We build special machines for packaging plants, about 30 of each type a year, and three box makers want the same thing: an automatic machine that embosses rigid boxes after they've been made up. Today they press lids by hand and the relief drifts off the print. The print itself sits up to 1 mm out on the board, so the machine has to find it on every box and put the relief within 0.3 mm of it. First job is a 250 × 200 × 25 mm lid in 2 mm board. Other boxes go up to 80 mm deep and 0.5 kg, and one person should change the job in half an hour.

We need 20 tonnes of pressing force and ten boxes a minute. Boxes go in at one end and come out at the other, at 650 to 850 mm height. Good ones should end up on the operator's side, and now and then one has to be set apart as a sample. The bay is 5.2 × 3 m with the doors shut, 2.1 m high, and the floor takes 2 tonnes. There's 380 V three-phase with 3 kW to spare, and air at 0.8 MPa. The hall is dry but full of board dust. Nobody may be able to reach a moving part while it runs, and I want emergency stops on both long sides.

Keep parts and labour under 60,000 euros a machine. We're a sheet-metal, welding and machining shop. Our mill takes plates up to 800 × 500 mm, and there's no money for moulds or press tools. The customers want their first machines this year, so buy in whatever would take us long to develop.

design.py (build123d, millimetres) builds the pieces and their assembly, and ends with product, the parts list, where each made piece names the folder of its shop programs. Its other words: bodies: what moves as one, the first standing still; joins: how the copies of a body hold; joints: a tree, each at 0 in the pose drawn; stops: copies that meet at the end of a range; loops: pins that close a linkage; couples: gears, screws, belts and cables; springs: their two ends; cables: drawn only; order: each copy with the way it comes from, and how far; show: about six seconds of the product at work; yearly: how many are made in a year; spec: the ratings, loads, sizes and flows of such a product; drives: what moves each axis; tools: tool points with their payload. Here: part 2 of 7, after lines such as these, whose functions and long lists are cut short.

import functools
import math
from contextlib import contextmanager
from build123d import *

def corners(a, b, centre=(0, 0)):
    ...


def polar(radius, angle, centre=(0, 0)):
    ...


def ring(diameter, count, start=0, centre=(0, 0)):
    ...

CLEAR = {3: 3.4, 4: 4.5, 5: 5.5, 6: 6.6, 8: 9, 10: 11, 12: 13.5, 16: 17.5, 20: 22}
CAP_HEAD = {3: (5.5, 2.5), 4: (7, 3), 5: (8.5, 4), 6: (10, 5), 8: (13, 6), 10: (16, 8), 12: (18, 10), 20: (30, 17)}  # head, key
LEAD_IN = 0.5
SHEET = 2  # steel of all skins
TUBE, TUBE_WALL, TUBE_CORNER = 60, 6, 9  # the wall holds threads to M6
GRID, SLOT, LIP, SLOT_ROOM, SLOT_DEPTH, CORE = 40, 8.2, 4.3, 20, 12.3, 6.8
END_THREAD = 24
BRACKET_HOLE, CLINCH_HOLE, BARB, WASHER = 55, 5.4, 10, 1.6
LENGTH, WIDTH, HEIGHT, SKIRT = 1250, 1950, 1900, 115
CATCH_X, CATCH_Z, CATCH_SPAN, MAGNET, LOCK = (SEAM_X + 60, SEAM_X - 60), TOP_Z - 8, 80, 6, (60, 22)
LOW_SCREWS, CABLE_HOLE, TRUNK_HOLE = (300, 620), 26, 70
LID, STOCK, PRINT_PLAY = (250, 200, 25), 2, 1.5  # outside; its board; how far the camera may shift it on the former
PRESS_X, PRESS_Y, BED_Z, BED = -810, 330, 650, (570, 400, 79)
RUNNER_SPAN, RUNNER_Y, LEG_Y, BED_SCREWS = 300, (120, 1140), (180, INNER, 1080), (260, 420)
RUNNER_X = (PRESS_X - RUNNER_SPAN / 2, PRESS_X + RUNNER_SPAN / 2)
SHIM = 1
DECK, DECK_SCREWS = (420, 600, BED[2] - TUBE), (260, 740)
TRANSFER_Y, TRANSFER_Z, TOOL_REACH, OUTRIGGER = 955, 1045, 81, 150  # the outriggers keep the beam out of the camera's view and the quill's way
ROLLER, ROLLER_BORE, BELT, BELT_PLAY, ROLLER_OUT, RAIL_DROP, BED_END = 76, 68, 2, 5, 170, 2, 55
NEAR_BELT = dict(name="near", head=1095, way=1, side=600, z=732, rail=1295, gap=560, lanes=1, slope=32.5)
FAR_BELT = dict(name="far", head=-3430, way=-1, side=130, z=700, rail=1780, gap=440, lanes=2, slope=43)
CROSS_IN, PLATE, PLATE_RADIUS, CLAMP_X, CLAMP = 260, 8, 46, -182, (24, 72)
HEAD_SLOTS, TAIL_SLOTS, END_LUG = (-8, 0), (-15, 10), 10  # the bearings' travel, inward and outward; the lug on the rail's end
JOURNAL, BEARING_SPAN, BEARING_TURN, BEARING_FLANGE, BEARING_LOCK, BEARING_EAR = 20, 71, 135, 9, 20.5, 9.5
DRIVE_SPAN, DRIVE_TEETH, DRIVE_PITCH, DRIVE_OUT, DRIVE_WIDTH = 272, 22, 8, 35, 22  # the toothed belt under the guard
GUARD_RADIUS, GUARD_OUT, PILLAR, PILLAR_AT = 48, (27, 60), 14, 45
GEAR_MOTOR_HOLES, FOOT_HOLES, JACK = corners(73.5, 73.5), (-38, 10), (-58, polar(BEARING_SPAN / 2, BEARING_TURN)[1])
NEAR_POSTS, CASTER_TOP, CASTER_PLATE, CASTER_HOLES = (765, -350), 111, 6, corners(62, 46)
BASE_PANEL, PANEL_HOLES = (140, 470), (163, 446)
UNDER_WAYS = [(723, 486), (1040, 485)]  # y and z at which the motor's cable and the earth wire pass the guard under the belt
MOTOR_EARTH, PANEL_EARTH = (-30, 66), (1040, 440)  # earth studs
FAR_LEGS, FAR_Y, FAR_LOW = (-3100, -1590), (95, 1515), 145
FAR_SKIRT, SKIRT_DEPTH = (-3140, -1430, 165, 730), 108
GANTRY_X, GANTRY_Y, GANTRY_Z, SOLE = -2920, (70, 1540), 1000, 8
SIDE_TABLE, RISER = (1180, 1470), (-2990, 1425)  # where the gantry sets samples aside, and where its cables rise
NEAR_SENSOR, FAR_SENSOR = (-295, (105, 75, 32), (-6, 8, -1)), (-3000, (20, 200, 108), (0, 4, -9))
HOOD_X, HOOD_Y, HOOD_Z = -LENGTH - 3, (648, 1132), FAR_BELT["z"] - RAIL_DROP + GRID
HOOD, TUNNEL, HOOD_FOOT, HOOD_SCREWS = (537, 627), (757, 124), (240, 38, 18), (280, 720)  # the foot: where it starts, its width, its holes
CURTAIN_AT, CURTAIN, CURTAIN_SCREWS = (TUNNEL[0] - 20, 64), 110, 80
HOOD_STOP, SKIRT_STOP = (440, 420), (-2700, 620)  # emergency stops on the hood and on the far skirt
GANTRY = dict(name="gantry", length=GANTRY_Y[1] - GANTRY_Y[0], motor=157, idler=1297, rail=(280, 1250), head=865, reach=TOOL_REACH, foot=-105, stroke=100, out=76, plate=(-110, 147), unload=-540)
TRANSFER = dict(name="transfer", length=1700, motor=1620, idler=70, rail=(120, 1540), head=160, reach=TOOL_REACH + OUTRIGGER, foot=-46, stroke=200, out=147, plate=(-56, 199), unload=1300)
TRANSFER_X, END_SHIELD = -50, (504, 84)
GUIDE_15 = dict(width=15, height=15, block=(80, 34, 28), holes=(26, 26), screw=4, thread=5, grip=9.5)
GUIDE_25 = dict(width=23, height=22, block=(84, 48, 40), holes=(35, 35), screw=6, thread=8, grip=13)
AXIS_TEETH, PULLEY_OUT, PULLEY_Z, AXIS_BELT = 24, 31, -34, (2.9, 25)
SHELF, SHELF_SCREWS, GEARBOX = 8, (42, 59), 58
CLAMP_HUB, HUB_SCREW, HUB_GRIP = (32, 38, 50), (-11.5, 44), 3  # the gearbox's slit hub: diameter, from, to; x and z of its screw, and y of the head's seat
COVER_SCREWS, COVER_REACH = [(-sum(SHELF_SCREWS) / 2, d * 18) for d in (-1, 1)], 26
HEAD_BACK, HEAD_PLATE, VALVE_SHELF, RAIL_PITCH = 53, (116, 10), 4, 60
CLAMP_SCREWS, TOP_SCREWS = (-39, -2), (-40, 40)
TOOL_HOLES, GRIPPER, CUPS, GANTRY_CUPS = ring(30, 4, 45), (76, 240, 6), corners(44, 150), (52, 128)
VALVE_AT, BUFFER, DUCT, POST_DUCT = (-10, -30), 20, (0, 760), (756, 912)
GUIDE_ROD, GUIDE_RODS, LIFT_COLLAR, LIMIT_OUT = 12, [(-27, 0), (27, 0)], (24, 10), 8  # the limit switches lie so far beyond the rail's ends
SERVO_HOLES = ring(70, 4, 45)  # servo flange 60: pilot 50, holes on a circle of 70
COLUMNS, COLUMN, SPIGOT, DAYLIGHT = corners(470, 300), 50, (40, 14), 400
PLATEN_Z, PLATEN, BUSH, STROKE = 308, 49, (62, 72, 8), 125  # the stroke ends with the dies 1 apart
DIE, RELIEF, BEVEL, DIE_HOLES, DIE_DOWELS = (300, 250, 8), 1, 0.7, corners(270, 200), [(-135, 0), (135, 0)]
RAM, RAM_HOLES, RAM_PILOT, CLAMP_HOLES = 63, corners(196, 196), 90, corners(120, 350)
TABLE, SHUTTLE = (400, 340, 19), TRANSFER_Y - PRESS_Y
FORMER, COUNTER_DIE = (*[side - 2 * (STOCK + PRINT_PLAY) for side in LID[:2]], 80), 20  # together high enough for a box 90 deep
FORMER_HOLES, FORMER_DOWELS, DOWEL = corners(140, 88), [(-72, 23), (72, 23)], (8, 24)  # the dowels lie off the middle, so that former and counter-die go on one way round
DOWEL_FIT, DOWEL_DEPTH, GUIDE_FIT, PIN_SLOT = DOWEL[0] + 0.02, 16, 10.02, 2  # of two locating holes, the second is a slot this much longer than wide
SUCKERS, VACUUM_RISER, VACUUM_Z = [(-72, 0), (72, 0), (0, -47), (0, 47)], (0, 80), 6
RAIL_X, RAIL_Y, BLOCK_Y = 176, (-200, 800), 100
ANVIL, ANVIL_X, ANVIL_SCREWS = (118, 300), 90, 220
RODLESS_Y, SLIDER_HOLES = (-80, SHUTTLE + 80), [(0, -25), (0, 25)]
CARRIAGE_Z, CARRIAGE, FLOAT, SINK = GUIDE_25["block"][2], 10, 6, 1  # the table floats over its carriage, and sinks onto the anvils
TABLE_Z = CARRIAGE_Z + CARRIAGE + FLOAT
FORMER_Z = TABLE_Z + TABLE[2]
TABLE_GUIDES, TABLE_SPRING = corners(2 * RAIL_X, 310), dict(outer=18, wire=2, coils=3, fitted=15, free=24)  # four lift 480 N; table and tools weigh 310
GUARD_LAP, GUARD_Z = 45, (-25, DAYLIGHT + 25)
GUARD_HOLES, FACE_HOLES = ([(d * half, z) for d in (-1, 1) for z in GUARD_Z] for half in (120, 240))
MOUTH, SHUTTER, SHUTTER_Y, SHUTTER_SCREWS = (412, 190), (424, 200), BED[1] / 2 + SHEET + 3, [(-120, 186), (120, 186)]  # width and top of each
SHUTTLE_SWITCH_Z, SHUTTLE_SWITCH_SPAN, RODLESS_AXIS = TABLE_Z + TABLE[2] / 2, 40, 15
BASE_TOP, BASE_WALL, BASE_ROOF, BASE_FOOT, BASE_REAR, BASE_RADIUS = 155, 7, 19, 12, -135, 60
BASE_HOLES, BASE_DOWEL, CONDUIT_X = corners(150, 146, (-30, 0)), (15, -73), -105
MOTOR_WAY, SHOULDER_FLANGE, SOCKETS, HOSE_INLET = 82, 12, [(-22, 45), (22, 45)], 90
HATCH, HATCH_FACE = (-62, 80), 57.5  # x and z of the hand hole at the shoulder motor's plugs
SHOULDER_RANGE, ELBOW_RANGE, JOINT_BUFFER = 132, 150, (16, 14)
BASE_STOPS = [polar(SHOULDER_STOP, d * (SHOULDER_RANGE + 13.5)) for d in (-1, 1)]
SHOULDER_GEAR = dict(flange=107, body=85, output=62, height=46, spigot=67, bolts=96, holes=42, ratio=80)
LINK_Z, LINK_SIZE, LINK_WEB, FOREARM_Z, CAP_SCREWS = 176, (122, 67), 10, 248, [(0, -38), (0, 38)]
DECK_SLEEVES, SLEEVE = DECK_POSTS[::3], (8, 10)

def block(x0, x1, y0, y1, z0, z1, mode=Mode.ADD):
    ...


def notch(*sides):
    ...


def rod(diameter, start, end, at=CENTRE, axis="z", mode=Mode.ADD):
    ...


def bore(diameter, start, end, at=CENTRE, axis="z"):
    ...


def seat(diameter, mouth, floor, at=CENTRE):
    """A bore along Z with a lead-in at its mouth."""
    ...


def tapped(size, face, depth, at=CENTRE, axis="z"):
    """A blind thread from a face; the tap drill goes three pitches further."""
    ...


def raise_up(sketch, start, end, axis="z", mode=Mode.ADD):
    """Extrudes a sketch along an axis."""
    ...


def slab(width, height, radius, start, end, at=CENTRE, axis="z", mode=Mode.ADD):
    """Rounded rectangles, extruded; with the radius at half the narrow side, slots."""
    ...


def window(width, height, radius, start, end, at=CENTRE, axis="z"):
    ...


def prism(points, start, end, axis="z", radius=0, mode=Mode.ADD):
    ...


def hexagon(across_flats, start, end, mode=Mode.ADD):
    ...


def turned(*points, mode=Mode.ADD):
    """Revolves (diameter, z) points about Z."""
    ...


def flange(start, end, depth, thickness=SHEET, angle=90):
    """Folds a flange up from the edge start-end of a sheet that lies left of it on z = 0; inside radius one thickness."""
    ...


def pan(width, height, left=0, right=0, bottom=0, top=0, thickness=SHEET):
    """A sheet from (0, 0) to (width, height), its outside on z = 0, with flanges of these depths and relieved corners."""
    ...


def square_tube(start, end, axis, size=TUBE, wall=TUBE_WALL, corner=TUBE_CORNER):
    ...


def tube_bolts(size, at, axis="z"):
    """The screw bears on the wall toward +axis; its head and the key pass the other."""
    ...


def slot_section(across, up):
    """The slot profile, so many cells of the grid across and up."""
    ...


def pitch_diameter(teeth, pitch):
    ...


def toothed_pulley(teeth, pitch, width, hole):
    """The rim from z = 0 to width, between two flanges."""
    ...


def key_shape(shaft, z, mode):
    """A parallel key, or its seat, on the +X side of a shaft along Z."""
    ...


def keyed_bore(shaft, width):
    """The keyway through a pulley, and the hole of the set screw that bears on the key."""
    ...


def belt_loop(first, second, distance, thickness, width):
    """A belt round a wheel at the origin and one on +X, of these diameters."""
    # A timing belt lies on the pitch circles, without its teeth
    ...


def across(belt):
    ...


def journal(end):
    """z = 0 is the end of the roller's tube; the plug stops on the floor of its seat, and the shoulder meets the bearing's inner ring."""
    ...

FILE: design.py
def make_journal():
    with BuildPart() as stub:
        journal(PLATE + 25)
    return stub.part


def make_drive_journal():
    with BuildPart() as stub:
        journal(DRIVE_OUT + DRIVE_WIDTH + 2)
        key_shape(JOURNAL, GRID + DRIVE_OUT + DRIVE_WIDTH / 2, Mode.SUBTRACT)
    return stub.part


def roller_plate(end, slots):
    """It is fast to the rail; the bearing slides in its slots to tension and track the belt."""
    travel, middle = slots[1] - slots[0], sum(slots) / 2
    block(CLAMP_X - CLAMP[0] / 2 - 2, end, -PLATE_RADIUS + 2, PLATE_RADIUS - 2, 0, PLATE)
    if not end:
        rod(2 * PLATE_RADIUS - 4, 0, PLATE)
    window(28 + travel, 28, 14, 0, PLATE, [(middle, 0)])
    window(CLEAR[8] + travel, CLEAR[8], CLEAR[8] / 2, 0, PLATE, ring(BEARING_SPAN, 2, BEARING_TURN, (middle, 0)))
    bore(CLEAR[6], 0, PLATE, [(CLAMP_X, d * GRID / 2 - RAIL_DROP) for d in (-1, 1)])


def make_end_plate():
    with BuildPart() as plate:
        roller_plate(0, HEAD_SLOTS)
    return plate.part


def make_tail_plate():
    with BuildPart() as plate:
        roller_plate(PLATE_RADIUS, TAIL_SLOTS)
        fillet(plate.edges().filter_by(Axis.Z).group_by(Axis.X)[-1], 8)
    return plate.part


def make_end_lug():
    """Screwed into the rail's two cores, it takes the pull of the drive belt off the plate's side screws."""
    with BuildPart() as lug:
        block(-GRID / 2, GRID / 2 - 1, -GRID, GRID, 0, END_LUG)
        bore(CLEAR[8], 0, END_LUG, [(0, -GRID / 2), (0, GRID / 2)])
    return lug.part


def make_clamp_strip():
    with BuildPart() as strip:
        slab(*CLAMP, 2, 0, PLATE)
        bore(CLEAR[6], 0, PLATE, [(0, -GRID / 2), (0, GRID / 2)])
    return strip.part


def make_take_up_block():
    with BuildPart() as lug:
        block(-8, 8, -8, 8, 0, 12)
        bore(6, -8, 8, [(0, 6)], "x")
    return lug.part


def make_flange_bearing():
    with BuildPart() as housing:
        with BuildSketch() as lozenge:
            Polygon((-BEARING_SPAN / 2 - 5, -8), (0, -30), (BEARING_SPAN / 2 + 5, -8), (BEARING_SPAN / 2 + 5, 8), (0, 30), (-BEARING_SPAN / 2 - 5, 8), align=None)
            with Locations(*ring(BEARING_SPAN, 2)):
                Circle(BEARING_EAR)
        extrude(amount=BEARING_FLANGE)
        rod(52, 0, 17.5)
        bore(28.1, 0, 17.5)
        bore(33.1, 6.95, 11.05)
        bore(CLEAR[8], 0, BEARING_FLANGE, ring(BEARING_SPAN, 2))
    return housing.part


def make_flange_bearing_ring():
    with BuildPart() as inner:
        turned((JOURNAL, 1), (28, 1), (28, 7), (33, 7), (33, 11), (28, 11), (28, 24), (JOURNAL, 24))
        bore(4, 0, 14, [(0, BEARING_LOCK)], "y")
    return inner.part


def motor_centre(belt):
    """From the driven roller, toward the tail and down."""
    return polar(DRIVE_SPAN, 180 + belt["slope"])


def pillar_centre(belt):
    inward = GUARD_RADIUS - SHEET - PILLAR / 2
    return polar(inward, belt["slope"] - 90, polar(PILLAR_AT, belt["slope"]))


def motor_plate(belt):
    top = -motor_centre(belt)[1] - RAIL_DROP - GRID - PLATE
    prism([(-52, -52), (48, -52), (72, -20), (72, 20), (48, 60), (48, top), (-52, top)], 0, PLATE, radius=2)
    bore(30, 0, PLATE)
    bore(8, 0, PLATE, ring(BEARING_SPAN, 2, 90))
    bore(CLEAR[6], 0, PLATE, GEAR_MOTOR_HOLES + [pillar_centre(belt)])
    bore(4, 0, PLATE, [MOTOR_EARTH])


def make_near_motor_plate():
    with BuildPart() as plate:
        motor_plate(NEAR_BELT)
    return plate.part


def make_far_motor_plate():
    with BuildPart() as plate:
        motor_plate(FAR_BELT)
    return plate.part


def make_motor_plate_foot():
    with BuildPart() as foot:
        slab(100, GRID, 2, -PLATE, 0, [(-2, 0)])
        bore(CLEAR[6], -PLATE, 0, [(x, 0) for x in FOOT_HOLES])
    return foot.part


def make_gear_motor():
    with BuildPart() as motor:
        slab(90, 90, 6, -65, 0)
        turned((0, -65), (88, -65), (88, -175), (92, -175), (92, -212), (80, -220), (0, -220))
        slab(50, 56, 4, 40, 68, [(0, -115)], "x")
        bore(JOURNAL + 0.1, -30, 0)
        bore(26.1, -20.05, -9.95)
        bore(6, -16, 0, GEAR_MOTOR_HOLES)
    return motor.part


def make_gear_motor_shaft():
    end = PLATE + DRIVE_OUT + DRIVE_WIDTH + 2
    with BuildPart() as shaft:
        turned((0, -29), (JOURNAL, -29), (JOURNAL, -20), (26, -20), (26, -10), (JOURNAL, -10), (JOURNAL, end - 1), (JOURNAL - 2, end), (0, end))
        key_shape(JOURNAL, PLATE + DRIVE_OUT + DRIVE_WIDTH / 2, Mode.SUBTRACT)
    return shaft.part


def make_drive_pulley():
    with BuildPart() as pulley:
        toothed_pulley(DRIVE_TEETH, DRIVE_PITCH, DRIVE_WIDTH, JOURNAL + 0.02)
        keyed_bore(JOURNAL, DRIVE_WIDTH)
    return pulley.part


def make_drive_belt():
    with BuildPart() as belt:
        belt_loop(*[pitch_diameter(DRIVE_TEETH, DRIVE_PITCH)] * 2, DRIVE_SPAN, 3, DRIVE_WIDTH - 2)
    return belt.part


def make_guard_band():
    depth = GUARD_OUT[1] - GUARD_OUT[0]
    with BuildPart() as band:
        belt_loop(*[2 * (GUARD_RADIUS - SHEET)] * 2, DRIVE_SPAN, SHEET, depth)
        notch(DRIVE_SPAN / 2 - 0.25, DRIVE_SPAN / 2 + 0.25, -GUARD_RADIUS, 0, 0, depth)
        bore(CLEAR[4], -GUARD_RADIUS, 0, [(PILLAR_AT, depth / 2 + d * 8) for d in (-1, 1)], "y")
    return band.part


def make_guard_cover():
    with BuildPart() as cover:
        slab(DRIVE_SPAN + 2 * GUARD_RADIUS, 2 * GUARD_RADIUS, GUARD_RADIUS, 0, SHEET, [(DRIVE_SPAN / 2, 0)])
    return cover.part


def make_guard_back():
    radius = GUARD_RADIUS - SHEET - 0.5
    with BuildPart() as back:
        slab(DRIVE_SPAN + 2 * radius, 2 * radius, radius, 0, SHEET, [(DRIVE_SPAN / 2, 0)])
        bore(34, 0, SHEET, [(0, 0), (DRIVE_SPAN, 0)])
        notch(PILLAR_AT - PILLAR / 2, PILLAR_AT + PILLAR / 2, -GUARD_RADIUS, SHEET + PILLAR - GUARD_RADIUS, 0, SHEET)
    return back.part


def make_guard_pillar():
    with BuildPart() as pillar:
        block(-PILLAR / 2, PILLAR / 2, -PILLAR / 2, PILLAR / 2, 0, GUARD_OUT[1] - 3)
        tapped(6, 0, 14)
        bore(4, -PILLAR / 2, PILLAR / 2, [(0, sum(GUARD_OUT) / 2 + d * 8) for d in (-1, 1)], "x")
    return pillar.part


def make_conveyor_post():
    foot = CASTER_TOP + CASTER_PLATE
    with BuildPart() as post:
        raise_up(slot_section(1, 1), foot, NEAR_BELT["z"] - RAIL_DROP - GRID)
        bore(8, foot, foot + END_THREAD)
    return post.part


def make_caster_plate():
    with BuildPart() as plate:
        slab(84, 68, 5, 0, CASTER_PLATE)
        turned((0, 0), (18, 0), (CLEAR[8], 4.5), (CLEAR[8], CASTER_PLATE), (0, CASTER_PLATE), mode=Mode.SUBTRACT)
        bore(6, 0, CASTER_PLATE, CASTER_HOLES)
    return plate.part


def make_caster_fork():
    with BuildPart() as fork:
        slab(80, 64, 6, CASTER_TOP - 3, CASTER_TOP)
        bore(CLEAR[6], CASTER_TOP - 3, CASTER_TOP, CASTER_HOLES)
        rod(56, CASTER_TOP - 14, CASTER_TOP - 3)
        prism([(-27, 97), (27, 97), (30, 70), (20, 27), (0, 27), (-22, 70)], -18, 18, "y", 4)
        notch(-40, 40, -15, 15, 0, 94)
        rod(10, -20, 20, [(10, 37.5)], "y")
        prism([(22, 95), (55, 86), (84, 93), (86, 88), (56, 77), (26, 80)], -15, 15, "y")  # brake pedal
    return fork.part


def make_caster_wheel():
    with BuildPart() as wheel:
        turned((10.1, -14.5), (22, -14.5), (24, -8), (52, -8), (56, -13), (69, -13), (75, -8), (75, 8), (69, 13), (56, 13), (52, 8), (24, 8), (22, 14.5), (10.1, 14.5))
    return wheel.part


def make_base_side_panel():
    length, height = NEAR_POSTS[0] - NEAR_POSTS[1] + GRID, BASE_PANEL[1] - BASE_PANEL[0]
    with BuildPart() as panel:
        pan(length, height)
        notch(GRID + 2, length - GRID - 2, height - 2 * SHEET, height, 0, SHEET)
        flange((length - GRID - 5, height - 2 * SHEET), (GRID + 5, height - 2 * SHEET), 20)
        bore(CLEAR[6], 0, SHEET, [(x, z - BASE_PANEL[0]) for x in (GRID / 2, length - GRID / 2) for z in PANEL_HOLES])
    return panel.part


def make_base_end_panel():
    side, width = NEAR_BELT["side"], across(NEAR_BELT)
    with BuildPart() as panel:
        block(side, side + width, *BASE_PANEL, 0, SHEET)
        bore(CLEAR[6], 0, SHEET, [(y, z) for y in (side + GRID / 2, side + width - GRID / 2) for z in PANEL_HOLES])
        bore(CLINCH_HOLE, 0, SHEET, [PANEL_EARTH])
    return panel.part


def make_under_belt_guard():
    """Hangs from the conveyor's rails in the plane of the cabin's front, clear of the belt's sag."""
    top, lines = NEAR_BELT["z"] - RAIL_DROP - GRID, rail_lines(NEAR_BELT)
    with BuildPart() as guard:
        block(lines[0] - 18, lines[1] + 18, SKIRT, top - 10, 0, SHEET)
        for y, out in zip(lines, (-1, 1)):
            block(y - 17, y + 17, top - 10, top - 2 * SHEET, 0, SHEET)
            flange((y + 17, top - 2 * SHEET), (y - 17, top - 2 * SHEET), 36)
            notch(y, y + out * 19, BASE_PANEL[1] - 6, BASE_PANEL[1] + 2, 0, SHEET)  # for the fold of the base's side panel
        bore(CLEAR[6], top - 2 * SHEET, top, [(y, 20) for y in lines], "y")
        bore(CABLE_HOLE, 0, SHEET, UNDER_WAYS)
    return guard.part


def make_far_sill():
    with BuildPart() as sill:
        square_tube(FAR_LEGS[0] - TUBE / 2, FAR_LEGS[1] + TUBE / 2, "x")
        bore(CLEAR[16], -TUBE / 2, TUBE_WALL - TUBE / 2, [(x, 0) for x in FAR_LEGS])
    return sill.part


def sole_screws():
    return [GANTRY_X - GRID + d * 25 for d in (-1, 1)]


def make_far_stringer():
    with BuildPart() as stringer:
        square_tube(FAR_LEGS[0] - TUBE / 2, FAR_LEGS[1] + TUBE / 2, "x")
        bore(6, TUBE / 2 - TUBE_WALL, TUBE / 2, [(x, 0) for x in sole_screws()])
    return stringer.part


def make_far_leg():
    with BuildPart() as leg:
        square_tube(FAR_LOW + TUBE, FAR_SKIRT[3] - SHEET - TUBE, "z")
    return leg.part


def rail_lines(belt):
    pitch = belt["gap"] + 2 * GRID
    return [belt["side"] + k * pitch + y for k in range(belt["lanes"]) for y in (GRID / 2, pitch - GRID / 2)]


def make_far_cross_beam():
    with BuildPart() as beam:
        square_tube(FAR_Y[0] + TUBE / 2, FAR_Y[1] - TUBE / 2, "y")
        tube_bolts(6, [(0, y) for y in rail_lines(FAR_BELT)])
    return beam.part


def skirt():
    x0, x1, z0, z1 = FAR_SKIRT
    pan(x1 - x0, z1 - z0, left=SKIRT_DEPTH, right=SKIRT_DEPTH, top=SKIRT_DEPTH)
    bore(CLEAR[6], z1 - z0 - SHEET, z1 - z0, [(x1 - x, FAR_Y[0]) for x in sole_screws()], "y")


def make_near_skirt():
    with BuildPart() as cover:
        skirt()
    return cover.part


def make_far_skirt():
    with BuildPart() as cover:
        skirt()
        mirror(about=Plane.YZ, mode=Mode.REPLACE)
        bore(22.4, 0, SHEET, [(SKIRT_STOP[0] - FAR_SKIRT[1], SKIRT_STOP[1] - FAR_SKIRT[2])])
    return cover.part


def make_side_table():
    depth = FAR_SKIRT[3] - FAR_BELT["z"] + RAIL_DROP + GRID
    with BuildPart() as table:
        pan(FAR_LEGS[1] - FAR_LEGS[0] + TUBE, SIDE_TABLE[1] - SIDE_TABLE[0], bottom=depth, top=depth)
        bore(TRUNK_HOLE, 0, SHEET, [(RISER[0] - FAR_LEGS[0] + TUBE / 2, SIDE_TABLE[1] - RISER[1])])
    return table.part


def hood_side():
    """Its inner face is on z = 0, and its foot is folded outward."""
    (start, width, holes), bend = HOOD_FOOT, 2 * SHEET
    prism([(0, 8), (start - 3, 8), (start - 3, bend), (TUNNEL[0], bend), TUNNEL, (HOOD[0], TUNNEL[1]), HOOD, (0, HOOD[1])], 0, SHEET)
    flange((start, bend), (TUNNEL[0], bend), width)
    bore(CLEAR[6], 0, SHEET, [(x, holes) for x in HOOD_SCREWS], "y")
    bore(CLEAR[5], 0, SHEET, [(CURTAIN_AT[0], CURTAIN_AT[1] + d * CURTAIN_SCREWS / 2) for d in (-1, 1)])


def make_far_hood_side():
    with BuildPart() as side:
        hood_side()
        bore(CABLE_HOLE, 0, SHEET, [HOOD_STOP])
    return side.part


def make_near_hood_side():
    with BuildPart() as side:
        hood_side()
        bore(22.4, 0, SHEET, [HOOD_STOP])
        mirror(about=Plane.YZ, mode=Mode.REPLACE)
    return side.part


def make_hood_roof():
    with BuildPart() as roof:
        pan(HOOD[0], HOOD_Y[1] - HOOD_Y[0], right=HOOD[1] - TUNNEL[1] + SHEET)
    return roof.part


def make_tunnel_roof():
    with BuildPart() as roof:
        block(HOOD[0], TUNNEL[0], 0, HOOD_Y[1] - HOOD_Y[0], 0, SHEET)
    return roof.part


def make_light_curtain():
    """Its beams are 460 from the transfer's gripper; the arms toward -X hold the muting beams that let a box out."""
    with BuildPart() as curtain:
        slab(30, CURTAIN, 4, 0, 20)
        for side in (-1, 1):
            block(-150, -14, side * 36, side * 50, 0, 14)
        notch(-6, 6, 10 - CURTAIN / 2, CURTAIN / 2 - 10, 19, 20)
        bore(5, 0, 10, [(0, d * CURTAIN_SCREWS / 2) for d in (-1, 1)])
    return curtain.part


def sensor_arm(tip):
    """A foot on the rail, a slanted rod and a cross clamp part way along it."""
    block(-22, 12, -11, 11, 0, 6)
    block(-2, 12, -9, 9, 0, 24)
    bore(CLEAR[6], 0, 6, [(-13, 0)])
    reach = Vector(tip) - Vector(5, 0, 16)
    with Locations(Plane((5, 0, 16), z_dir=reach)):
        Cylinder(5, reach.length, align=(Align.CENTER, Align.CENTER, Align.MIN))
        with Locations((0, 0, 0.4 * reach.length)):
            Box(24, 20, 30)


def make_near_sensor_arm():
    with BuildPart() as arm:
        sensor_arm(NEAR_SENSOR[1])
    return arm.part


def make_far_sensor_arm():
    with BuildPart() as arm:
        sensor_arm(FAR_SENSOR[1])
    return arm.part


def make_photocell():
    with BuildPart() as cell:
        slab(20, 26, 3, -14, 22)
        rod(11, 10, 13, [(0, 10)], "x")
        bore(10, -14, 0)
    return cell.part


# ---- Linear axes -----------------------------------------------------------------------------------------


def axis_beam(axis):
    raise_up(slot_section(1, 2), 0, axis["length"], "x")
    for start in (0, axis["length"] - END_THREAD):
        bore(8, start, start + END_THREAD, [(0, -GRID / 2), (0, GRID / 2)], "x")


def make_gantry_beam():
    with BuildPart() as beam:
        axis_beam(GANTRY)
    return beam.part


def make_transfer_beam():
    with BuildPart() as beam:
        axis_beam(TRANSFER)
    return beam.part


def make_gantry_post():
    """Drilled on both slots, so that one post serves both ends."""
    foot = FAR_SKIRT[3] + SOLE
    holes = corners(GRID, GRID, (0, GANTRY_Z))
    with BuildPart() as post:
        raise_up(slot_section(2, 1), foot, GANTRY_Z + GRID)
        bore(8, foot, foot + END_THREAD, [(-GRID / 2, 0), (GRID / 2, 0)])
        bore(CLEAR[8], -GRID / 2, GRID / 2, holes, "y")
        bore(14, -GRID / 2, SLOT_DEPTH + 0.7 - GRID / 2, holes, "y")
    return post.part


def make_post_sole():
    with BuildPart() as sole:
        slab(100, 86, 5, 0, SOLE, [(0, 15)])
        for x in (-GRID / 2, GRID / 2):
            with Locations((x, 0, SOLE)):
                Cylinder(CLEAR[8] / 2, 2 * SOLE, mode=Mode.SUBTRACT)
            with Locations((x, 0, 2.25)):
                Cone(9, CLEAR[8] / 2, 4.5, mode=Mode.SUBTRACT)
        bore(CLEAR[6], 0, SOLE, [(x - GANTRY_X + GRID, FAR_Y[0] - GANTRY_Y[0] + GRID / 2) for x in sole_screws()])
    return sole.part


def make_beam_end_plate():
    with BuildPart() as plate:
        slab(*END_SHIELD, 4, 0, 3, [(GRID - END_SHIELD[0] / 2, 0)])
        bore(CLEAR[8], 0, 3, [(0, -GRID / 2), (0, GRID / 2)])
    return plate.part


def rail_screws(length, every):
    """Every so many of a rail's holes, and the last."""
    last = (length - 40) // RAIL_PITCH
    return [length / 2 + (k - last / 2) * RAIL_PITCH for k in (*range(0, last, every), last)]


def guide_rail(guide, length):
    """A profile rail along X on z = 0, waisted for the balls."""
    w, h = guide["width"] / 2, guide["height"]
    side = [(w, 0), (w, 0.35 * h), (w - 2, 0.45 * h), (w - 2, 0.65 * h), (w, 0.75 * h), (w, h)]
    prism(side + [(-y, z) for y, z in side[::-1]], 0, length, "x")
    holes = [(x, 0) for x in rail_screws(length, 1)]
    bore(CLEAR[guide["screw"]], 0, h, holes)
    bore(CAP_HEAD[guide["screw"]][0] + 0.5, guide["grip"], h, holes)


def guide_block(guide):
    (length, width, height), w, h = guide["block"], guide["width"] / 2 + 0.03, guide["height"]
    block(-length / 2, length / 2, -width / 2, width / 2, 0.25 * h, height)
    side = [(w, 0), (w, 0.35 * h + 0.03), (w - 2, 0.45 * h + 0.03), (w - 2, 0.65 * h - 0.03), (w, 0.75 * h - 0.03), (w, h + 0.03)]
    prism(side + [(-y, z) for y, z in side[::-1]], -length / 2, length / 2, "x", mode=Mode.SUBTRACT)
    bore(guide["screw"], height - guide["thread"], height, corners(*guide["holes"]))


def make_gantry_rail():
    with BuildPart() as rail:
        guide_rail(GUIDE_15, GANTRY["rail"][1] - GANTRY["rail"][0])
    return rail.part


def make_transfer_rail():
    with BuildPart() as rail:
        guide_rail(GUIDE_15, TRANSFER["rail"][1] - TRANSFER["rail"][0])
    return rail.part


def make_head_guide_block():
    with BuildPart() as carriage:
        guide_block(GUIDE_15)
    return carriage.part


def make_buffer():
    with BuildPart() as stop:
        slab(BUFFER, BUFFER, 3, 0, 22)
        bore(CLEAR[6], 0, 22)
        bore(11, 10, 22)
    return stop.part


def make_limit_switch():
    """It reaches under the belt, and senses the back of the head plate."""
    with BuildPart() as switch:
        block(-7, 7, -10, 34, 0, 3)
        block(-7, 7, 18, 34, 0, 15)
        rod(8, 12, GRID / 2 + HEAD_BACK - 2, [(0, 9)], "y")
        bore(CLEAR[4], 0, 3)
    return switch.part


def shelf_bracket(reach):
    """A shelf over the pulley, and beside it on -X a lug against the beam."""
    lug = SHELF_SCREWS[1] + 9
    block(-lug, reach, -PULLEY_OUT, PULLEY_OUT, 0, SHELF)
    block(-lug, 9 - SHELF_SCREWS[0], -PULLEY_OUT, PULLEY_OUT, -GRID, 0)
    bore(CLEAR[6], -PULLEY_OUT, PULLEY_OUT, [(-x, -GRID / 2) for x in SHELF_SCREWS], "y")
    tapped(4, -GRID, 9, COVER_SCREWS)


def make_gearbox_bracket():
    with BuildPart() as bracket:
        shelf_bracket(PULLEY_OUT)
        seat(40, SHELF, 0)
        bore(CLEAR[5], 0, SHELF, SERVO_HOLES)
    return bracket.part


def make_idler_bracket():
    with BuildPart() as bracket:
        shelf_bracket(COVER_REACH)
        bore(8, 0, SHELF)
    return bracket.part


def make_pulley_cover():
    """It comes off downward; the belt leaves it by two slots."""
    half, lug, run = PULLEY_OUT - 0.5, 9.5 - SHELF_SCREWS[0], pitch_diameter(AXIS_TEETH, 5) / 2
    with BuildPart() as cover:
        block(COVER_SCREWS[0][0] - 8, COVER_REACH, -half, half, -GRID - 3, -GRID)
        block(lug, COVER_REACH, -half, half, -GRID, -6)
        notch(lug, COVER_REACH - 3, 3 - half, half - 3, -GRID, -6)
        for side in (-1, 1):
            notch(0, COVER_REACH, side * (run - 1.5), side * (run + AXIS_BELT[0] + 1.5), PULLEY_Z - 1, -6)
        bore(CLEAR[4], -GRID - 3, -GRID, COVER_SCREWS)
    return cover.part


def servo_case(frame, length, pilot, holes, screw, shaft):
    """IEC flange on z = 0, the case below it, relieved at the corners for its screws; the encoder is under the end cap."""
    slab(frame, frame, frame / 7, -7, 0)
    a, b = frame / 2, frame / 6
    prism([(a, -b), (a, b), (b, a), (-b, a), (-a, b), (-a, -b), (-b, -a), (b, -a)], 22 - length, -7)
    turned((0, -length), (frame - 10, -length), (frame - 4, 3 - length), (frame - 4, 22 - length), (0, 22 - length))
    block(a - 4, a + 4, -6, 6, 12 - length, 40 - length)  # power and encoder sockets
    rod(pilot, 0, 3)
    bore(CLEAR[screw], -7, 0, holes)
    bore(shaft + 0.1, -30, 3)
    bore(shaft + 6.1, -20.05, -9.95)


def servo_shaft(diameter, end):
    turned((0, -29), (diameter, -29), (diameter, -20), (diameter + 6, -20), (diameter + 6, -10), (diameter, -10), (diameter, end - 0.5), (diameter - 1, end), (0, end))
    notch(diameter / 2 - 1, diameter, -diameter, diameter, 6, end)


def make_servo_400():
    with BuildPart() as case:
        servo_case(60, 104, 50, SERVO_HOLES, 5, 14)
    return case.part


def make_servo_400_shaft():
    with BuildPart() as shaft:
        servo_shaft(14, 30)
    return shaft.part


def make_gearbox():
    with BuildPart() as case:
        slab(60, 60, 6, 0, GEARBOX)
        rod(39.98, -3, 0)
        bore(14.1, -3, 22)
        bore(20.1, 7.95, 18.05)
        bore(24.1, 22, GEARBOX)
        bore(CLAMP_HUB[0] + 2, CLAMP_HUB[1] - 1, GEARBOX)
        bore(8, 0, 30, [HUB_SCREW], "y")  # the way to the hub's screw
        bore(50.02, GEARBOX - 4, GEARBOX)
        for face in (0, GEARBOX - 12):
            bore(5, face, face + 12, SERVO_HOLES)
    return case.part


def make_gearbox_input():
    """The motor's shaft slides in, and a screw across the slit draws the hub shut on it."""
    collar, low, high = CLAMP_HUB
    with BuildPart() as hub:
        turned((0, 14), (8, 14), (8, 22.5), (24, 22.5), (24, low), (collar, low), (collar, high), (14 + 2 * LEAD_IN, high), (14, high - LEAD_IN), (14, 27), (0, 27))
        block(6, 8, -5, 5, 27, high - LEAD_IN)
        notch(-collar, 0, -0.75, 0.75, 30, high)
        bore(4, -collar / 2, 0, [HUB_SCREW], "y")
        bore(CLEAR[4], 0, HUB_GRIP, [HUB_SCREW], "y")
        bore(7.4, HUB_GRIP, collar / 2, [HUB_SCREW], "y")
    return hub.part


def make_gearbox_output():
    end = PULLEY_Z - SHELF - 1
    with BuildPart() as shaft:
        turned((0, end), (13, end), (14, end + 0.5), (14, 8), (20, 8), (20, 18), (14, 18), (14, 21.5), (8.1, 21.5), (8.1, 13.5), (0, 13.5))
        key_shape(14, PULLEY_Z + AXIS_BELT[1] / 2 + 1 - SHELF, Mode.SUBTRACT)
    return shaft.part


def make_axis_pulley():
    with BuildPart() as pulley:
        toothed_pulley(AXIS_TEETH, 5, AXIS_BELT[1] + 2, 14.02)
        keyed_bore(14, AXIS_BELT[1] + 2)
    return pulley.part


def make_idler_stud():
    top = AXIS_BELT[1] + 3.05
    with BuildPart() as stud:
        turned((0, -5), (18, -5), (18, -1.05), (12, -1.05), (12, top), (18, top), (18, -PULLEY_Z), (8, -PULLEY_Z), (8, SHELF - PULLEY_Z), (0, SHELF - PULLEY_Z))
        hexagon(6, -5, 0, Mode.SUBTRACT)
    return stud.part


def make_idler_wheel():
    with BuildPart() as wheel:
        toothed_pulley(AXIS_TEETH, 5, AXIS_BELT[1] + 2, 12.06)
    return wheel.part


def make_gantry_belt():
    with BuildPart() as belt:
        belt_loop(*[pitch_diameter(AXIS_TEETH, 5)] * 2, GANTRY["idler"] - GANTRY["motor"], *AXIS_BELT)
    return belt.part


def make_transfer_belt():
    with BuildPart() as belt:
        belt_loop(*[pitch_diameter(AXIS_TEETH, 5)] * 2, TRANSFER["motor"] - TRANSFER["idler"], *AXIS_BELT)
    return belt.part


def make_head_spacer():
    height = HEAD_BACK - GUIDE_15["block"][2]
    with BuildPart() as spacer:
        slab(60, 34, 2, 0, height)
        bore(CLEAR[4], 0, height, corners(*GUIDE_15["holes"]))
    return spacer.part


def lift_screws(axis):
    return corners(28, axis["stroke"] - 30, (0, axis["foot"] + axis["stroke"] / 2 + 5))


def head_plate(axis):
    (width, thickness), (low, high) = HEAD_PLATE, axis["plate"]
    sunk = corners(*GUIDE_15["holes"], (0, GRID / 2)) + [(0, z) for z in CLAMP_SCREWS]
    slab(width, high - low, 4, 0, thickness, [(0, (low + high) / 2)])
    bore(CLEAR[4], 0, thickness, sunk)
    bore(8, thickness - 4.5, thickness, sunk)
    tapped(4, high, -10, [(x, thickness / 2) for x in TOP_SCREWS], "y")


def make_gantry_head_plate():
    with BuildPart() as plate:
        head_plate(GANTRY)
        bore(5, 0, HEAD_PLATE[1], lift_screws(GANTRY))
    return plate.part


def make_transfer_head_plate():
    with BuildPart() as plate:
        head_plate(TRANSFER)
        bore(CLEAR[5], 0, HEAD_PLATE[1], lift_screws(TRANSFER))
        bore(9.5, 0, 5.5, lift_screws(TRANSFER))
    return plate.part


def make_outrigger():
    with BuildPart() as bar:
        block(-20, 20, -7.5, 7.5, 0, OUTRIGGER)
        for face, depth in ((0, 14), (OUTRIGGER, -14)):
            tapped(5, face, depth, [(x, 0) for x, _ in lift_screws(TRANSFER)[:2]])
    return bar.part


def make_belt_clamp():
    # Its teeth, which lie in the belt's, are left off
    with BuildPart() as clamp:
        slab(50, 46, 3, 0, 6, [(0, sum(CLAMP_SCREWS) / 2)])
        bore(4, 0, 6, [(0, z) for z in CLAMP_SCREWS])
    return clamp.part


def make_valve_shelf():
    front = -HEAD_BACK - HEAD_PLATE[1]
    with BuildPart() as shelf:
        prism([(-130, front - 4), (58, front - 4), (58, -12), (100, 2), (100, 36), (40, 36), (30, -8), (-130, -8)], 0, VALVE_SHELF, radius=3)
        bore(CLEAR[4], 0, VALVE_SHELF, [(x, front + HEAD_PLATE[1] / 2) for x in TOP_SCREWS])
        bore(4, 0, VALVE_SHELF, [(VALVE_AT[0] + d * 42, VALVE_AT[1]) for d in (-1, 1)] + [(-95 + d * 28, VALVE_AT[1]) for d in (-1, 1)])
    return shelf.part


def head_ejector():
    slab(96, 26, 3, 0, 4)
    slab(66, 26, 3, 0, 48)
    rod(18, -115, -33, [(0, 38)], "x")
    bore(CLEAR[4], 0, 4, [(-42, 0), (42, 0)])


def make_head_ejector():
    with BuildPart() as ejector:
        head_ejector()
    return ejector.part


def make_head_valve():
    with BuildPart() as valve:
        head_ejector()
        rod(14, -24, -13, [(-16, 30), (16, 30)], "y")
    return valve.part


def make_vacuum_switch():
    with BuildPart() as switch:
        slab(68, 28, 3, 0, 4)
        slab(42, 28, 4, 0, 40)
        bore(CLEAR[4], 0, 4, [(-28, 0), (28, 0)])
    return switch.part


def lift_top(axis):
    return axis["foot"] + axis["stroke"] + 37


def lift_cylinder(axis):
    low, high = axis["foot"], lift_top(axis)
    slab(83, 36, 3, low, high)
    bore(GUIDE_ROD + 0.06, low, high, GUIDE_RODS)
    bore(10.06, low, low + 10)
    bore(20.06, low + 10, low + axis["stroke"] + 20)
    for x in (-36, -6, 6, 36):
        notch(x - 1.5, x + 1.5, -18, -15, low, high)  # grooves for the switches
    bore(CLEAR[5], -18, 18, lift_screws(axis), "y")
    bore(9, -18, -9.5, lift_screws(axis), "y")


def tool_face(axis):
    return axis["foot"] - axis["out"] - 10

def lift_rods(axis, longer=0):
    face = tool_face(axis)
    piston = face + axis["stroke"] + 20
    slab(81, 32, 3, face, face + 10)
    rod(GUIDE_ROD, face + 10, piston + 23 + longer, GUIDE_RODS)
    rod(10, face + 10, piston)
    rod(20, piston, piston + 10)
    bore(4, face, face + 10, TOOL_HOLES)


def make_gantry_lift_cylinder():
    with BuildPart() as body:
        lift_cylinder(GANTRY)
    return body.part


def make_gantry_lift_rods():
    """Its guide rods stand out at the top, where two collars end the stroke at the job's height."""
    with BuildPart() as rods:
        lift_rods(GANTRY, GANTRY["stroke"] + 16)
    return rods.part


def clamp_collar(hole, diameter, height):
    turned((hole, 0), (diameter - 1, 0), (diameter, 0.5), (diameter, height - 0.5), (diameter - 1, height), (hole, height))
    notch(0, diameter, -0.75, 0.75, 0, height)
    rod(0.4 * height, -diameter / 4, diameter / 4, [((hole + diameter) / 4, height / 2)], "y")


def make_lift_collar():
    with BuildPart() as collar:
        clamp_collar(GUIDE_ROD, *LIFT_COLLAR)
    return collar.part


def make_transfer_lift_cylinder():
    """Electric, since it picks and sets down at two heights; the motor lies beside it."""
    top = lift_top(TRANSFER)
    with BuildPart() as body:
        lift_cylinder(TRANSFER)
        slab(46, 46, 5, top - 130, top, [(64, 0)])
    return body.part


def make_transfer_lift_rods():
    with BuildPart() as rods:
        lift_rods(TRANSFER)
    return rods.part


def make_gripper_plate():
    width, length, thickness = GRIPPER
    with BuildPart() as plate:
        slab(width, length, 8, 0, thickness)
        window(14, 100, 7, 0, thickness, [(0, -length / 2 + 30), (0, length / 2 - 30)])
        window(8.5, 78, 4.25, 0, thickness, corners(2 * CUPS[2][0], 144))
        bore(CLEAR[4], 0, thickness, TOOL_HOLES)
    return plate.part


def make_tool_bar():
    with BuildPart() as bar:
        slab(225, 34, 6, 0, GRIPPER[2], [(87.5, 0)])
        window(166, 8.5, 4.25, 0, GRIPPER[2], [(107, 0)])
        bore(CLEAR[4], 0, GRIPPER[2], TOOL_HOLES)
    return bar.part


def make_suction_cup():
    with BuildPart() as cup:
        turned((3, -36), (18, -41), (21, -41), (13, -34), (20, -29), (12, -24), (14, -20), (8, -20), (8, 18), (5, 18), (6, 23), (4.5, 27), (3, 27))
        rod(15, -5, 0)
        bore(3, -5, 0)
    return cup.part


def wiring_duct(start, end):
    length = end - start
    block(0, length, -12.5, 12.5, 0, 27)
    notch(0, length, -11, 11, 2, 25)
    with Locations(*[(x, 0, 14) for x in range(12, length - 8, 20)]):
        Box(6, 25, 14, mode=Mode.SUBTRACT)
    bore(CLEAR[4], 0, 2, [(42, 0), (length - 38, 0)])
    bore(9, 25, 27, [(42, 0), (length - 38, 0)])


def make_wiring_duct():
    with BuildPart() as duct:
        wiring_duct(*DUCT)
        notch(60, 125, -12.5, -11, 7, 21)  # fingers broken out for the motor's cables
    return duct.part


def make_post_duct():
    with BuildPart() as duct:
        wiring_duct(*POST_DUCT)
    return duct.part


def make_post_cap():
    with BuildPart() as cap:
        slab(2 * GRID, GRID, 3, 0, 4)
        chamfer(cap.edges().group_by(Axis.Z)[-1], 1)
        rod(CORE + 0.04, -10, 0, [(-GRID / 2, 0), (GRID / 2, 0)])
    return cap.part


def make_tie_mount():
    with BuildPart() as mount:
        rod(16, 0, 3)
        bore(CLEAR[4], 0, 3)
        window(1.5, 5, 0.5, 0, 3, [(-5.5, 0), (5.5, 0)])
    return mount.part


def make_gantry_regulator():
    with BuildPart() as regulator:
        slab(60, 110, 5, 0, 3, [(0, 40)])
        slab(66, 70, 14, 3, 62, [(0, 95)])
        rod(46, 130, 162, [(0, 32)], "y")
        rod(40, 45, 60, [(0, 32)], "y")
        bore(CLEAR[6], 0, 3, [(-18, 0), (18, 0)])
    return regulator.part


def make_lane_sensor():
    with BuildPart() as sensor:
        slab(110, 30, 6, 0, 3)
        turned((0, 0), (70, 0), (66, 12), (48, 24), (0, 28))
        bore(CLEAR[6], 0, 3, [(-46, 0), (46, 0)])
    return sensor.part


# ---- Press -----------------------------------------------------------------------------------------------


def shuttle_holes():
    """Where the rails and the rodless cylinder are screwed down."""
    rails = [(d * RAIL_X, RAIL_Y[0] + y) for d in (-1, 1) for y in rail_screws(RAIL_Y[1] - RAIL_Y[0], 2)]
    return rails + [(d * 18, y) for y in (RODLESS_Y[0] + 10, RODLESS_Y[1] - 10) for d in (-1, 1)]


def press_slab():
    """Bed or crown, its seats for the columns on z = 0."""
    slab(*BED[:2], 25, -BED[2], 0)
    bore(CLEAR[20], -BED[2], 0, COLUMNS)
    seat(SPIGOT[0], 0, -SPIGOT[1] - 1, COLUMNS)
    bore(CLEAR[8], -BED[2], 0, CLAMP_HOLES)  # for slinging and clamping it
    for side in (-1, 1):
        tapped(6, side * BED[0] / 2, side * -12, [(y, z) for y, z in GUARD_HOLES if z < 0], "x")
        tapped(6, side * BED[1] / 2, side * -12, [(x, z) for x, z in FACE_HOLES if z < 0], "y")


def make_press_bed():
    with BuildPart() as bed:
        press_slab()
        tapped(6, 0, -15, [p for p in shuttle_holes() if p[1] < BED[1] / 2])
        tapped(8, 0, -16, corners(2 * ANVIL_X, ANVIL_SCREWS))
        tapped(10, -BED[2], 24, [(x - PRESS_X, y - PRESS_Y) for x in RUNNER_X for y in BED_SCREWS])
    return bed.part


def make_press_crown():
    with BuildPart() as crown:
        press_slab()
        bore(RAM_PILOT - 12, -BED[2], 0)
        bore(RAM_PILOT - 6, -25, 0)
        seat(RAM_PILOT, -BED[2], 28 - BED[2])
        tapped(20, -BED[2], 40, RAM_HOLES)
        bore(13, -BED[2], 0, DIE_HOLES)  # the die's screws and their key pass here
    return crown.part


def make_press_column():
    spigot, length = SPIGOT[0] - 0.02, SPIGOT[1]
    with BuildPart() as column:
        turned((0, -length), (spigot - 2, -length), (spigot, 1 - length), (spigot, 0), (COLUMN - 2.06, 0), (COLUMN - 0.06, 1), (COLUMN - 0.06, DAYLIGHT - 1), (COLUMN - 2.06, DAYLIGHT),
               (spigot, DAYLIGHT), (spigot, DAYLIGHT + length - 1), (spigot - 2, DAYLIGHT + length), (0, DAYLIGHT + length))
        tapped(20, -length, 40)
        tapped(20, DAYLIGHT + length, -40)
    return column.part


def make_platen():
    with BuildPart() as platen:
        slab(BED[0] - 10, BED[1] - 10, 25, 0, PLATEN)
        seat(BUSH[0], PLATEN, 0, COLUMNS)
        bore(CLEAR[8], 0, PLATEN, CLAMP_HOLES)
        bore(CLEAR[20], 0, PLATEN)
        bore(33, 0, 22)
        bore(CLEAR[6], 0, PLATEN, DIE_HOLES)
        bore(11, PLATEN - 6.5, PLATEN, DIE_HOLES)
        bore(DOWEL[0], 0, PLATEN, DIE_DOWELS)
    return platen.part


def make_platen_bush():
    """Its bore closes by what its outside is tight, and then has 0.06 of play."""
    inside, outside, collar, height = COLUMN + 0.08, BUSH[0] + 0.08, BUSH[1], BUSH[2]
    with BuildPart() as bush:
        turned((inside, 0), (outside - 2, 0), (outside, 1), (outside, PLATEN), (collar, PLATEN), (collar, PLATEN + height - 1), (collar - 2, PLATEN + height), (inside + 2, PLATEN + height), (inside, PLATEN + height - 1))
    return bush.part


def motif(grow, start, end, mode):
    """The job's relief: an oval plaque in a frame."""
    with BuildSketch(mode=Mode.PRIVATE) as figure:
        RectangleRounded(200 + 2 * grow, 150 + 2 * grow, 20 + grow)
        RectangleRounded(176 - 2 * grow, 126 - 2 * grow, 10 - grow, mode=Mode.SUBTRACT)
        SlotOverall(110 + 2 * grow, 60 + 2 * grow)
    raise_up(figure.sketch, start, end, mode=mode)


def hole_and_slot(width, start, end, pins):
    """For two pins in a row along X: the hole sets the place, and the slot the angle."""
    bore(width, start, end, pins[:1])
    window(width + PIN_SLOT, width, width / 2, start, end, pins[1:2])


def make_relief_die():
    """The setter lays it on the former; the shuttle takes it in, and the ram comes down on it with its dowels."""
    with BuildPart() as die:
        slab(*DIE[:2], 6, 0, DIE[2])
        motif(0, DIE[2], DIE[2] + RELIEF, Mode.ADD)
        chamfer(die.edges().group_by(Axis.Z)[-1], BEVEL)
        bore(6, 0, DIE[2], DIE_HOLES)
        hole_and_slot(DOWEL_FIT, 0, DIE[2], DIE_DOWELS)
    return die.part


def make_counter_die():
    """Its recess clears the relief by the board's thickness, and four suckers hold the lid where the arm laid it."""
    with BuildPart() as die:
        slab(*FORMER[:2], 6, 0, COUNTER_DIE)
        chamfer(die.edges().group_by(Axis.Z)[-1], STOCK)
        motif(STOCK, COUNTER_DIE - RELIEF, COUNTER_DIE, Mode.SUBTRACT)
        chamfer(die.edges(Select.LAST).group_by(Axis.Z)[-1], BEVEL)
        bore(CLEAR[6], 0, COUNTER_DIE, FORMER_HOLES)
        bore(13, COUNTER_DIE - 9, COUNTER_DIE, FORMER_HOLES)
        bore(DOWEL_FIT, 0, COUNTER_DIE, FORMER_DOWELS)
        bore(3.5, 0, COUNTER_DIE, SUCKERS)
        bore(16, COUNTER_DIE - 1, COUNTER_DIE, SUCKERS)
    return die.part


def make_former():
    """It fills the box under the counter-die; the vacuum rises in it to a cross of grooves."""
    (length, width, height), (reach, _), (_, low) = FORMER, SUCKERS[1], SUCKERS[2]
    with BuildPart() as former:
        slab(length, width, 6, 0, height)
        window(2 * reach + 14, 14, 7, height - 3, height)
        window(14, VACUUM_RISER[1] - low + 14, 7, height - 3, height, [(0, (VACUUM_RISER[1] + low) / 2)])
        bore(CLEAR[8], 0, height, [*FORMER_HOLES, VACUUM_RISER])
        hole_and_slot(DOWEL_FIT, 0, DOWEL_DEPTH, FORMER_DOWELS)
        bore(DOWEL[0], height - DOWEL_DEPTH, height, FORMER_DOWELS)
        tapped(5, width / 2, -6, [(VACUUM_RISER[0], VACUUM_Z)], "y")
        bore(4.2, VACUUM_RISER[1], width / 2, [(VACUUM_RISER[0], VACUUM_Z)], "y")
    return former.part


def make_die_dowel():
    with BuildPart() as pin:
        dowel(*DOWEL)
    return pin.part


def carriage_screws():
    return [p for centre in corners(2 * RAIL_X, 2 * BLOCK_Y) for p in corners(*GUIDE_25["holes"], centre)] + SLIDER_HOLES


def make_shuttle_carriage():
    """Its two arms and the slider's tongue pass beside the anvils, and bear only the springs."""
    arm, bar = ANVIL_X + ANVIL[0] / 2 + 3, ANVIL[1] / 2 + 6
    half = [(26, -45), (26, bar), (arm, bar), (arm, -TABLE[1] / 2), (TABLE[0] / 2 + 2, -TABLE[1] / 2), (TABLE[0] / 2 + 2, SHUTTER_Y - SHEET)]
    with BuildPart() as carriage:
        prism(half + [(-x, y) for x, y in half[::-1]], 0, CARRIAGE, radius=5)
        bore(CLEAR[6], 0, CARRIAGE, carriage_screws())
        bore(8, 0, CARRIAGE, TABLE_GUIDES)
        bore(6, 0, CARRIAGE, SHUTTER_SCREWS)
    return carriage.part


def make_shuttle_table():
    """Two of its four shoulder screws guide it; the other two only hold it down."""
    with BuildPart() as table:
        slab(*TABLE[:2], 12, 0, TABLE[2])
        hole_and_slot(GUIDE_FIT, 0, TABLE[2], TABLE_GUIDES[:2])
        bore(CLEAR[10], 0, TABLE[2], TABLE_GUIDES[2:])
        bore(TABLE_SPRING["outer"] + 1, 0, TABLE_SPRING["fitted"] - FLOAT, TABLE_GUIDES)
        bore(6, 0, TABLE[2], FORMER_HOLES)
        bore(DOWEL[0], 0, TABLE[2], FORMER_DOWELS)
    return table.part


def make_table_spring():
    with BuildPart() as spring:
        rod(TABLE_SPRING["outer"], 0, TABLE_SPRING["fitted"])
        bore(TABLE_SPRING["outer"] - 2 * TABLE_SPRING["wire"], 0, TABLE_SPRING["fitted"])
    return spring.part


def make_table_guide():
    """ISO 7379; its shoulder stands on z = 0."""
    top = FLOAT + TABLE[2]
    with BuildPart() as screw:
        turned((0, -13), (7, -13), (8, -12.5), (8, 0), (9.97, 0), (9.97, top), (16, top), (16, top + 6), (14, top + 7), (0, top + 7))
        hexagon(5, top + 3, top + 7, Mode.SUBTRACT)
    return screw.part


def make_anvil():
    """The table sinks on its springs until it lies here, and the press's force goes straight into the bed."""
    height, holes = TABLE_Z - SINK, [(0, d * ANVIL_SCREWS / 2) for d in (-1, 1)]
    with BuildPart() as anvil:
        slab(*ANVIL, 6, 0, height)
        bore(CLEAR[8], 0, height, holes)
        bore(14, height - 12, height, holes)
    return anvil.part


def make_shuttle_deck():
    with BuildPart() as deck:
        slab(*DECK[:2], 6, -DECK[2], 0, [(0, BED[1] / 2 + DECK[1] / 2 + 1)])
        bore(6, -DECK[2], 0, [p for p in shuttle_holes() if p[1] > BED[1] / 2])
        bore(CLEAR[6], -DECK[2], 0, [(x - PRESS_X, y) for x in RUNNER_X for y in DECK_SCREWS])
    return deck.part


def make_shim():
    with BuildPart() as shim:
        slab(40, 40, 3, -SHIM, 0)
        bore(CLEAR[10], -SHIM, 0)
    return shim.part


def guard_sheet(width, holes):
    slab(width, DAYLIGHT + 2 * GUARD_LAP, 10, 0, SHEET, [(0, DAYLIGHT / 2)])
    bore(CLEAR[6], 0, SHEET, holes)


def make_press_guard():
    with BuildPart() as guard:
        guard_sheet(BED[1] + 2 * SHEET, GUARD_HOLES)
    return guard.part


def shuttle_switch_screws():
    return [(d * SHUTTLE_SWITCH_SPAN / 2, SHUTTLE_SWITCH_Z) for d in (-1, 1)]


def make_press_back_guard():
    with BuildPart() as guard:
        guard_sheet(BED[0] - 1, FACE_HOLES)
        bore(CLINCH_HOLE, 0, SHEET, shuttle_switch_screws())
        bore(CABLE_HOLE, 0, SHEET, [(0, RODLESS_AXIS + 2)])
    return guard.part


def make_press_front_guard():
    with BuildPart() as guard:
        guard_sheet(BED[0] - 1, FACE_HOLES)
        window(MOUTH[0], 2 * MOUTH[1], 5, 0, SHEET)
        notch(-DECK[0] / 2 - 2, DECK[0] / 2 + 2, -GUARD_LAP, 2, 0, SHEET)
    return guard.part


def make_shutter():
    """It rides on the carriage like the front of a drawer, and closes the mouth while the table is under the ram."""
    width, foot = SHUTTER[0], CARRIAGE_Z + CARRIAGE
    with BuildPart() as shutter:
        block(-width / 2, width / 2, 2 * SHEET, SHUTTER[1] - foot, 0, SHEET)
        fillet(shutter.edges().filter_by(Axis.Z).group_by(Axis.Y)[-1], 6)
        flange((20 - width / 2, 2 * SHEET), (width / 2 - 20, 2 * SHEET), 31)
        bore(CLEAR[6], 0, SHEET, [(x, SHUTTER_Y + SHEET - y) for x, y in SHUTTER_SCREWS], "y")
        bore(CABLE_HOLE, 0, SHEET, [(VACUUM_RISER[0], FORMER_Z + VACUUM_Z - foot)])
    return shutter.part


def make_shuttle_switch():
    with BuildPart() as switch:
        slab(SHUTTLE_SWITCH_SPAN + 14, 18, 3, 0, 5)
        slab(26, 18, 3, 0, (BED[1] - TABLE[1]) / 2 - MAGNET - 1)
        bore(CLEAR[4], 0, 5, [(x, 0) for x, _ in shuttle_switch_screws()])
    return switch.part


def make_shuttle_magnet():
    with BuildPart() as magnet:
        slab(26, 18, 3, 0, MAGNET)
    return magnet.part


def make_shuttle_rail():
    with BuildPart() as rail:
        guide_rail(GUIDE_25, RAIL_Y[1] - RAIL_Y[0])
    return rail.part


def make_shuttle_guide_block():
    with BuildPart() as carriage:
        guide_block(GUIDE_25)
    return carriage.part


def make_rodless_cylinder():
    start, end = RODLESS_Y
    with BuildPart() as barrel:
        block(-26, 26, start, end, 0, 31)
        bore(25.06, -55, SHUTTLE + 55, [(0, RODLESS_AXIS)], "y")
        notch(-3.03, 3.03, -55, SHUTTLE + 55, 15, 31)
        holes = [(d * 18, y) for y in (start + 10, end - 10) for d in (-1, 1)]
        bore(CLEAR[6], 0, 31, holes)
        bore(11, 23, 31, holes)
    return barrel.part


def make_rodless_slider():
    with BuildPart() as slider:
        rod(25, -55, 55, [(0, RODLESS_AXIS)], "y")
        block(-3, 3, -45, 45, 15, 32)
        block(-22, 22, -45, 45, 31.1, CARRIAGE_Z)
        bore(6, CARRIAGE_Z - 8.5, CARRIAGE_Z, SLIDER_HOLES)
    return slider.part


def make_press_cylinder():
    with BuildPart() as cylinder:
        slab(240, 240, 12, 0, 35)
        rod(RAM_PILOT - 0.1, -10, 0)
        turned((0, 35), (160, 35), (160, 250), (170, 250), (170, 560), (0, 560))
        for z in (250, 560):
            slab(176, 176, 20, z, z + 28)
        rod(16, 278, 560, corners(140, 140))
        bore(CLEAR[20], 0, 35, RAM_HOLES)
        bore(RAM + 0.06, -10, 45)
        bore(125.06, 45, 45 + STROKE + 30)
    return cylinder.part


def make_press_ram():
    piston = DAYLIGHT + BED[2] - PLATEN_Z - PLATEN + 45 + STROKE
    with BuildPart() as ram:
        turned((0, 40), (20, 40), (20, 0), (RAM, 0), (RAM, piston), (125, piston), (125, piston + 30), (0, piston + 30))
    return ram.part


# ---- SCARA arm -------------------------------------------------------------------------------------------


def base_outline(inset, z):
    with BuildSketch(Plane.XY.offset(z), mode=Mode.PRIVATE) as outline:
        r, rear = BASE_RADIUS - inset, BASE_REAR + inset
        with BuildLine():
            Polyline((0, r), (rear, r), (rear, -r), (0, -r))
            ThreePointArc((0, -r), (r, 0), (0, r))
        make_face()
        fillet(outline.vertices().group_by(Axis.X)[0], 18 - inset)
    return outline.sketch


def arm_base_pattern(stock):
    """With this much left on the faces that are machined, and a degree of draft."""
    top = BASE_TOP + stock
    with BuildPart() as casting:
        with BuildSketch(Plane.XY.offset(BASE_FOOT)):
            with Locations(((BASE_REAR + BASE_RADIUS) / 2, 0)):
                RectangleRounded(BASE_RADIUS - BASE_REAR + 10, 172, 12)
        extrude(amount=-BASE_FOOT - stock, taper=-1.5)
        loft([base_outline(0, BASE_FOOT), base_outline((top - BASE_FOOT) / 55, top)], ruled=True)
        fillet([e for e in casting.edges().filter_by_position(Axis.Z, BASE_FOOT, BASE_FOOT) if abs(e.center().Y) < 61 and BASE_REAR - 1 < e.center().X < BASE_RADIUS + 1], 4)
    return casting.part


def arm_base_core(print_length):
    roof = BASE_TOP - BASE_ROOF
    with BuildPart() as core:
        loft([base_outline(BASE_WALL - 1 - print_length / 38, -print_length), base_outline(BASE_WALL - 1 + roof / 38, roof)], ruled=True)
        fillet(core.edges().group_by(Axis.Z)[-1], 3)
    return core.part


def hatch_screws():
    return [(HATCH[0] + x, HATCH[1]) for _, x in CAP_SCREWS]


def make_arm_base():
    with BuildPart() as base:
        add(arm_base_pattern(0))
        add(arm_base_core(0), mode=Mode.SUBTRACT)
        seat(MOTOR_WAY, BASE_TOP, BASE_TOP - BASE_ROOF - 4)
        bore(25, BASE_TOP - BASE_ROOF - 4, BASE_TOP, [(CONDUIT_X, 0)])
        tapped(5, BASE_TOP, -14.5, ring(SHOULDER_GEAR["bolts"], 8, 22.5))
        bore(CLEAR[8], 0, BASE_FOOT, BASE_HOLES)
        bore(6, 0, BASE_FOOT, [BASE_DOWEL])
        bore(20, BASE_REAR, BASE_REAR + 12, SOCKETS, "x")
        bore(7, BASE_REAR, BASE_REAR + 12, [(0, HOSE_INLET)], "x")
        tapped(8, BASE_TOP, -13, BASE_STOPS)
        bore(93, HATCH_FACE, BASE_RADIUS, [HATCH], "y")
        bore(62, BASE_RADIUS - 12, HATCH_FACE, [HATCH], "y")
        bore(4, BASE_RADIUS - 12, HATCH_FACE, hatch_screws(), "y")
    return base.part


def dowel(diameter, length):
    turned((0, 0), (diameter - 1, 0), (diameter, 1), (diameter, length - 1), (diameter - 1, length), (0, length))


def make_dowel():
    with BuildPart() as pin:
        dowel(6, 24)
    return pin.part


def make_dowel_sleeve():
    with BuildPart() as sleeve:
        dowel(*SLEEVE)
        bore(CLEAR[5], 0, SLEEVE[1])
    return sleeve.part


def make_joint_buffer():
    diameter, height = JOINT_BUFFER
    with BuildPart() as stop:
        turned((0, -10), (7, -10), (8, -9.5), (8, 0), (diameter, 0), (diameter, height - 1), (diameter - 2, height), (0, height))
        hexagon(5, height - 4, height, Mode.SUBTRACT)
    return stop.part


def make_arm_socket():
    with BuildPart() as socket:
        turned((0, -9.7), (20, -9.7), (20, 0), (24, 0), (24, 22), (14, 22), (14, 10.3), (0, 10.3))
        hexagon(26, 0, 5)
    return socket.part


def make_conduit_gland():
    with BuildPart() as gland:
        turned((20, -10), (25, -10), (25, 0), (34, 0), (34, 22), (32, 34), (29, 34), (29, 8), (20, 8))
    return gland.part


def gear_seat(gear, face, way):
    """The recess for a reducer's spigot, with a step for its O-ring."""
    bore(gear["spigot"] + 0.02, face, face + way * 3.2)
    bore(gear["spigot"] + 4, face, face + way * 1.15)


def make_shoulder_flange():
    with BuildPart() as disc:
        turned((50.02, -4.5), (51.02, -5), (MOTOR_WAY - 1.04, -5), (MOTOR_WAY - 0.04, -4.5), (MOTOR_WAY - 0.04, 0), (112, 0), (112, SHOULDER_FLANGE - 1), (110, SHOULDER_FLANGE), (50.02, SHOULDER_FLANGE))
        gear_seat(SHOULDER_GEAR, SHOULDER_FLANGE, -1)
        bore(CLEAR[5], 0, SHOULDER_FLANGE, ring(SHOULDER_GEAR["bolts"], 8, 22.5))
        tapped(5, -5, 9, SERVO_HOLES)
    return disc.part
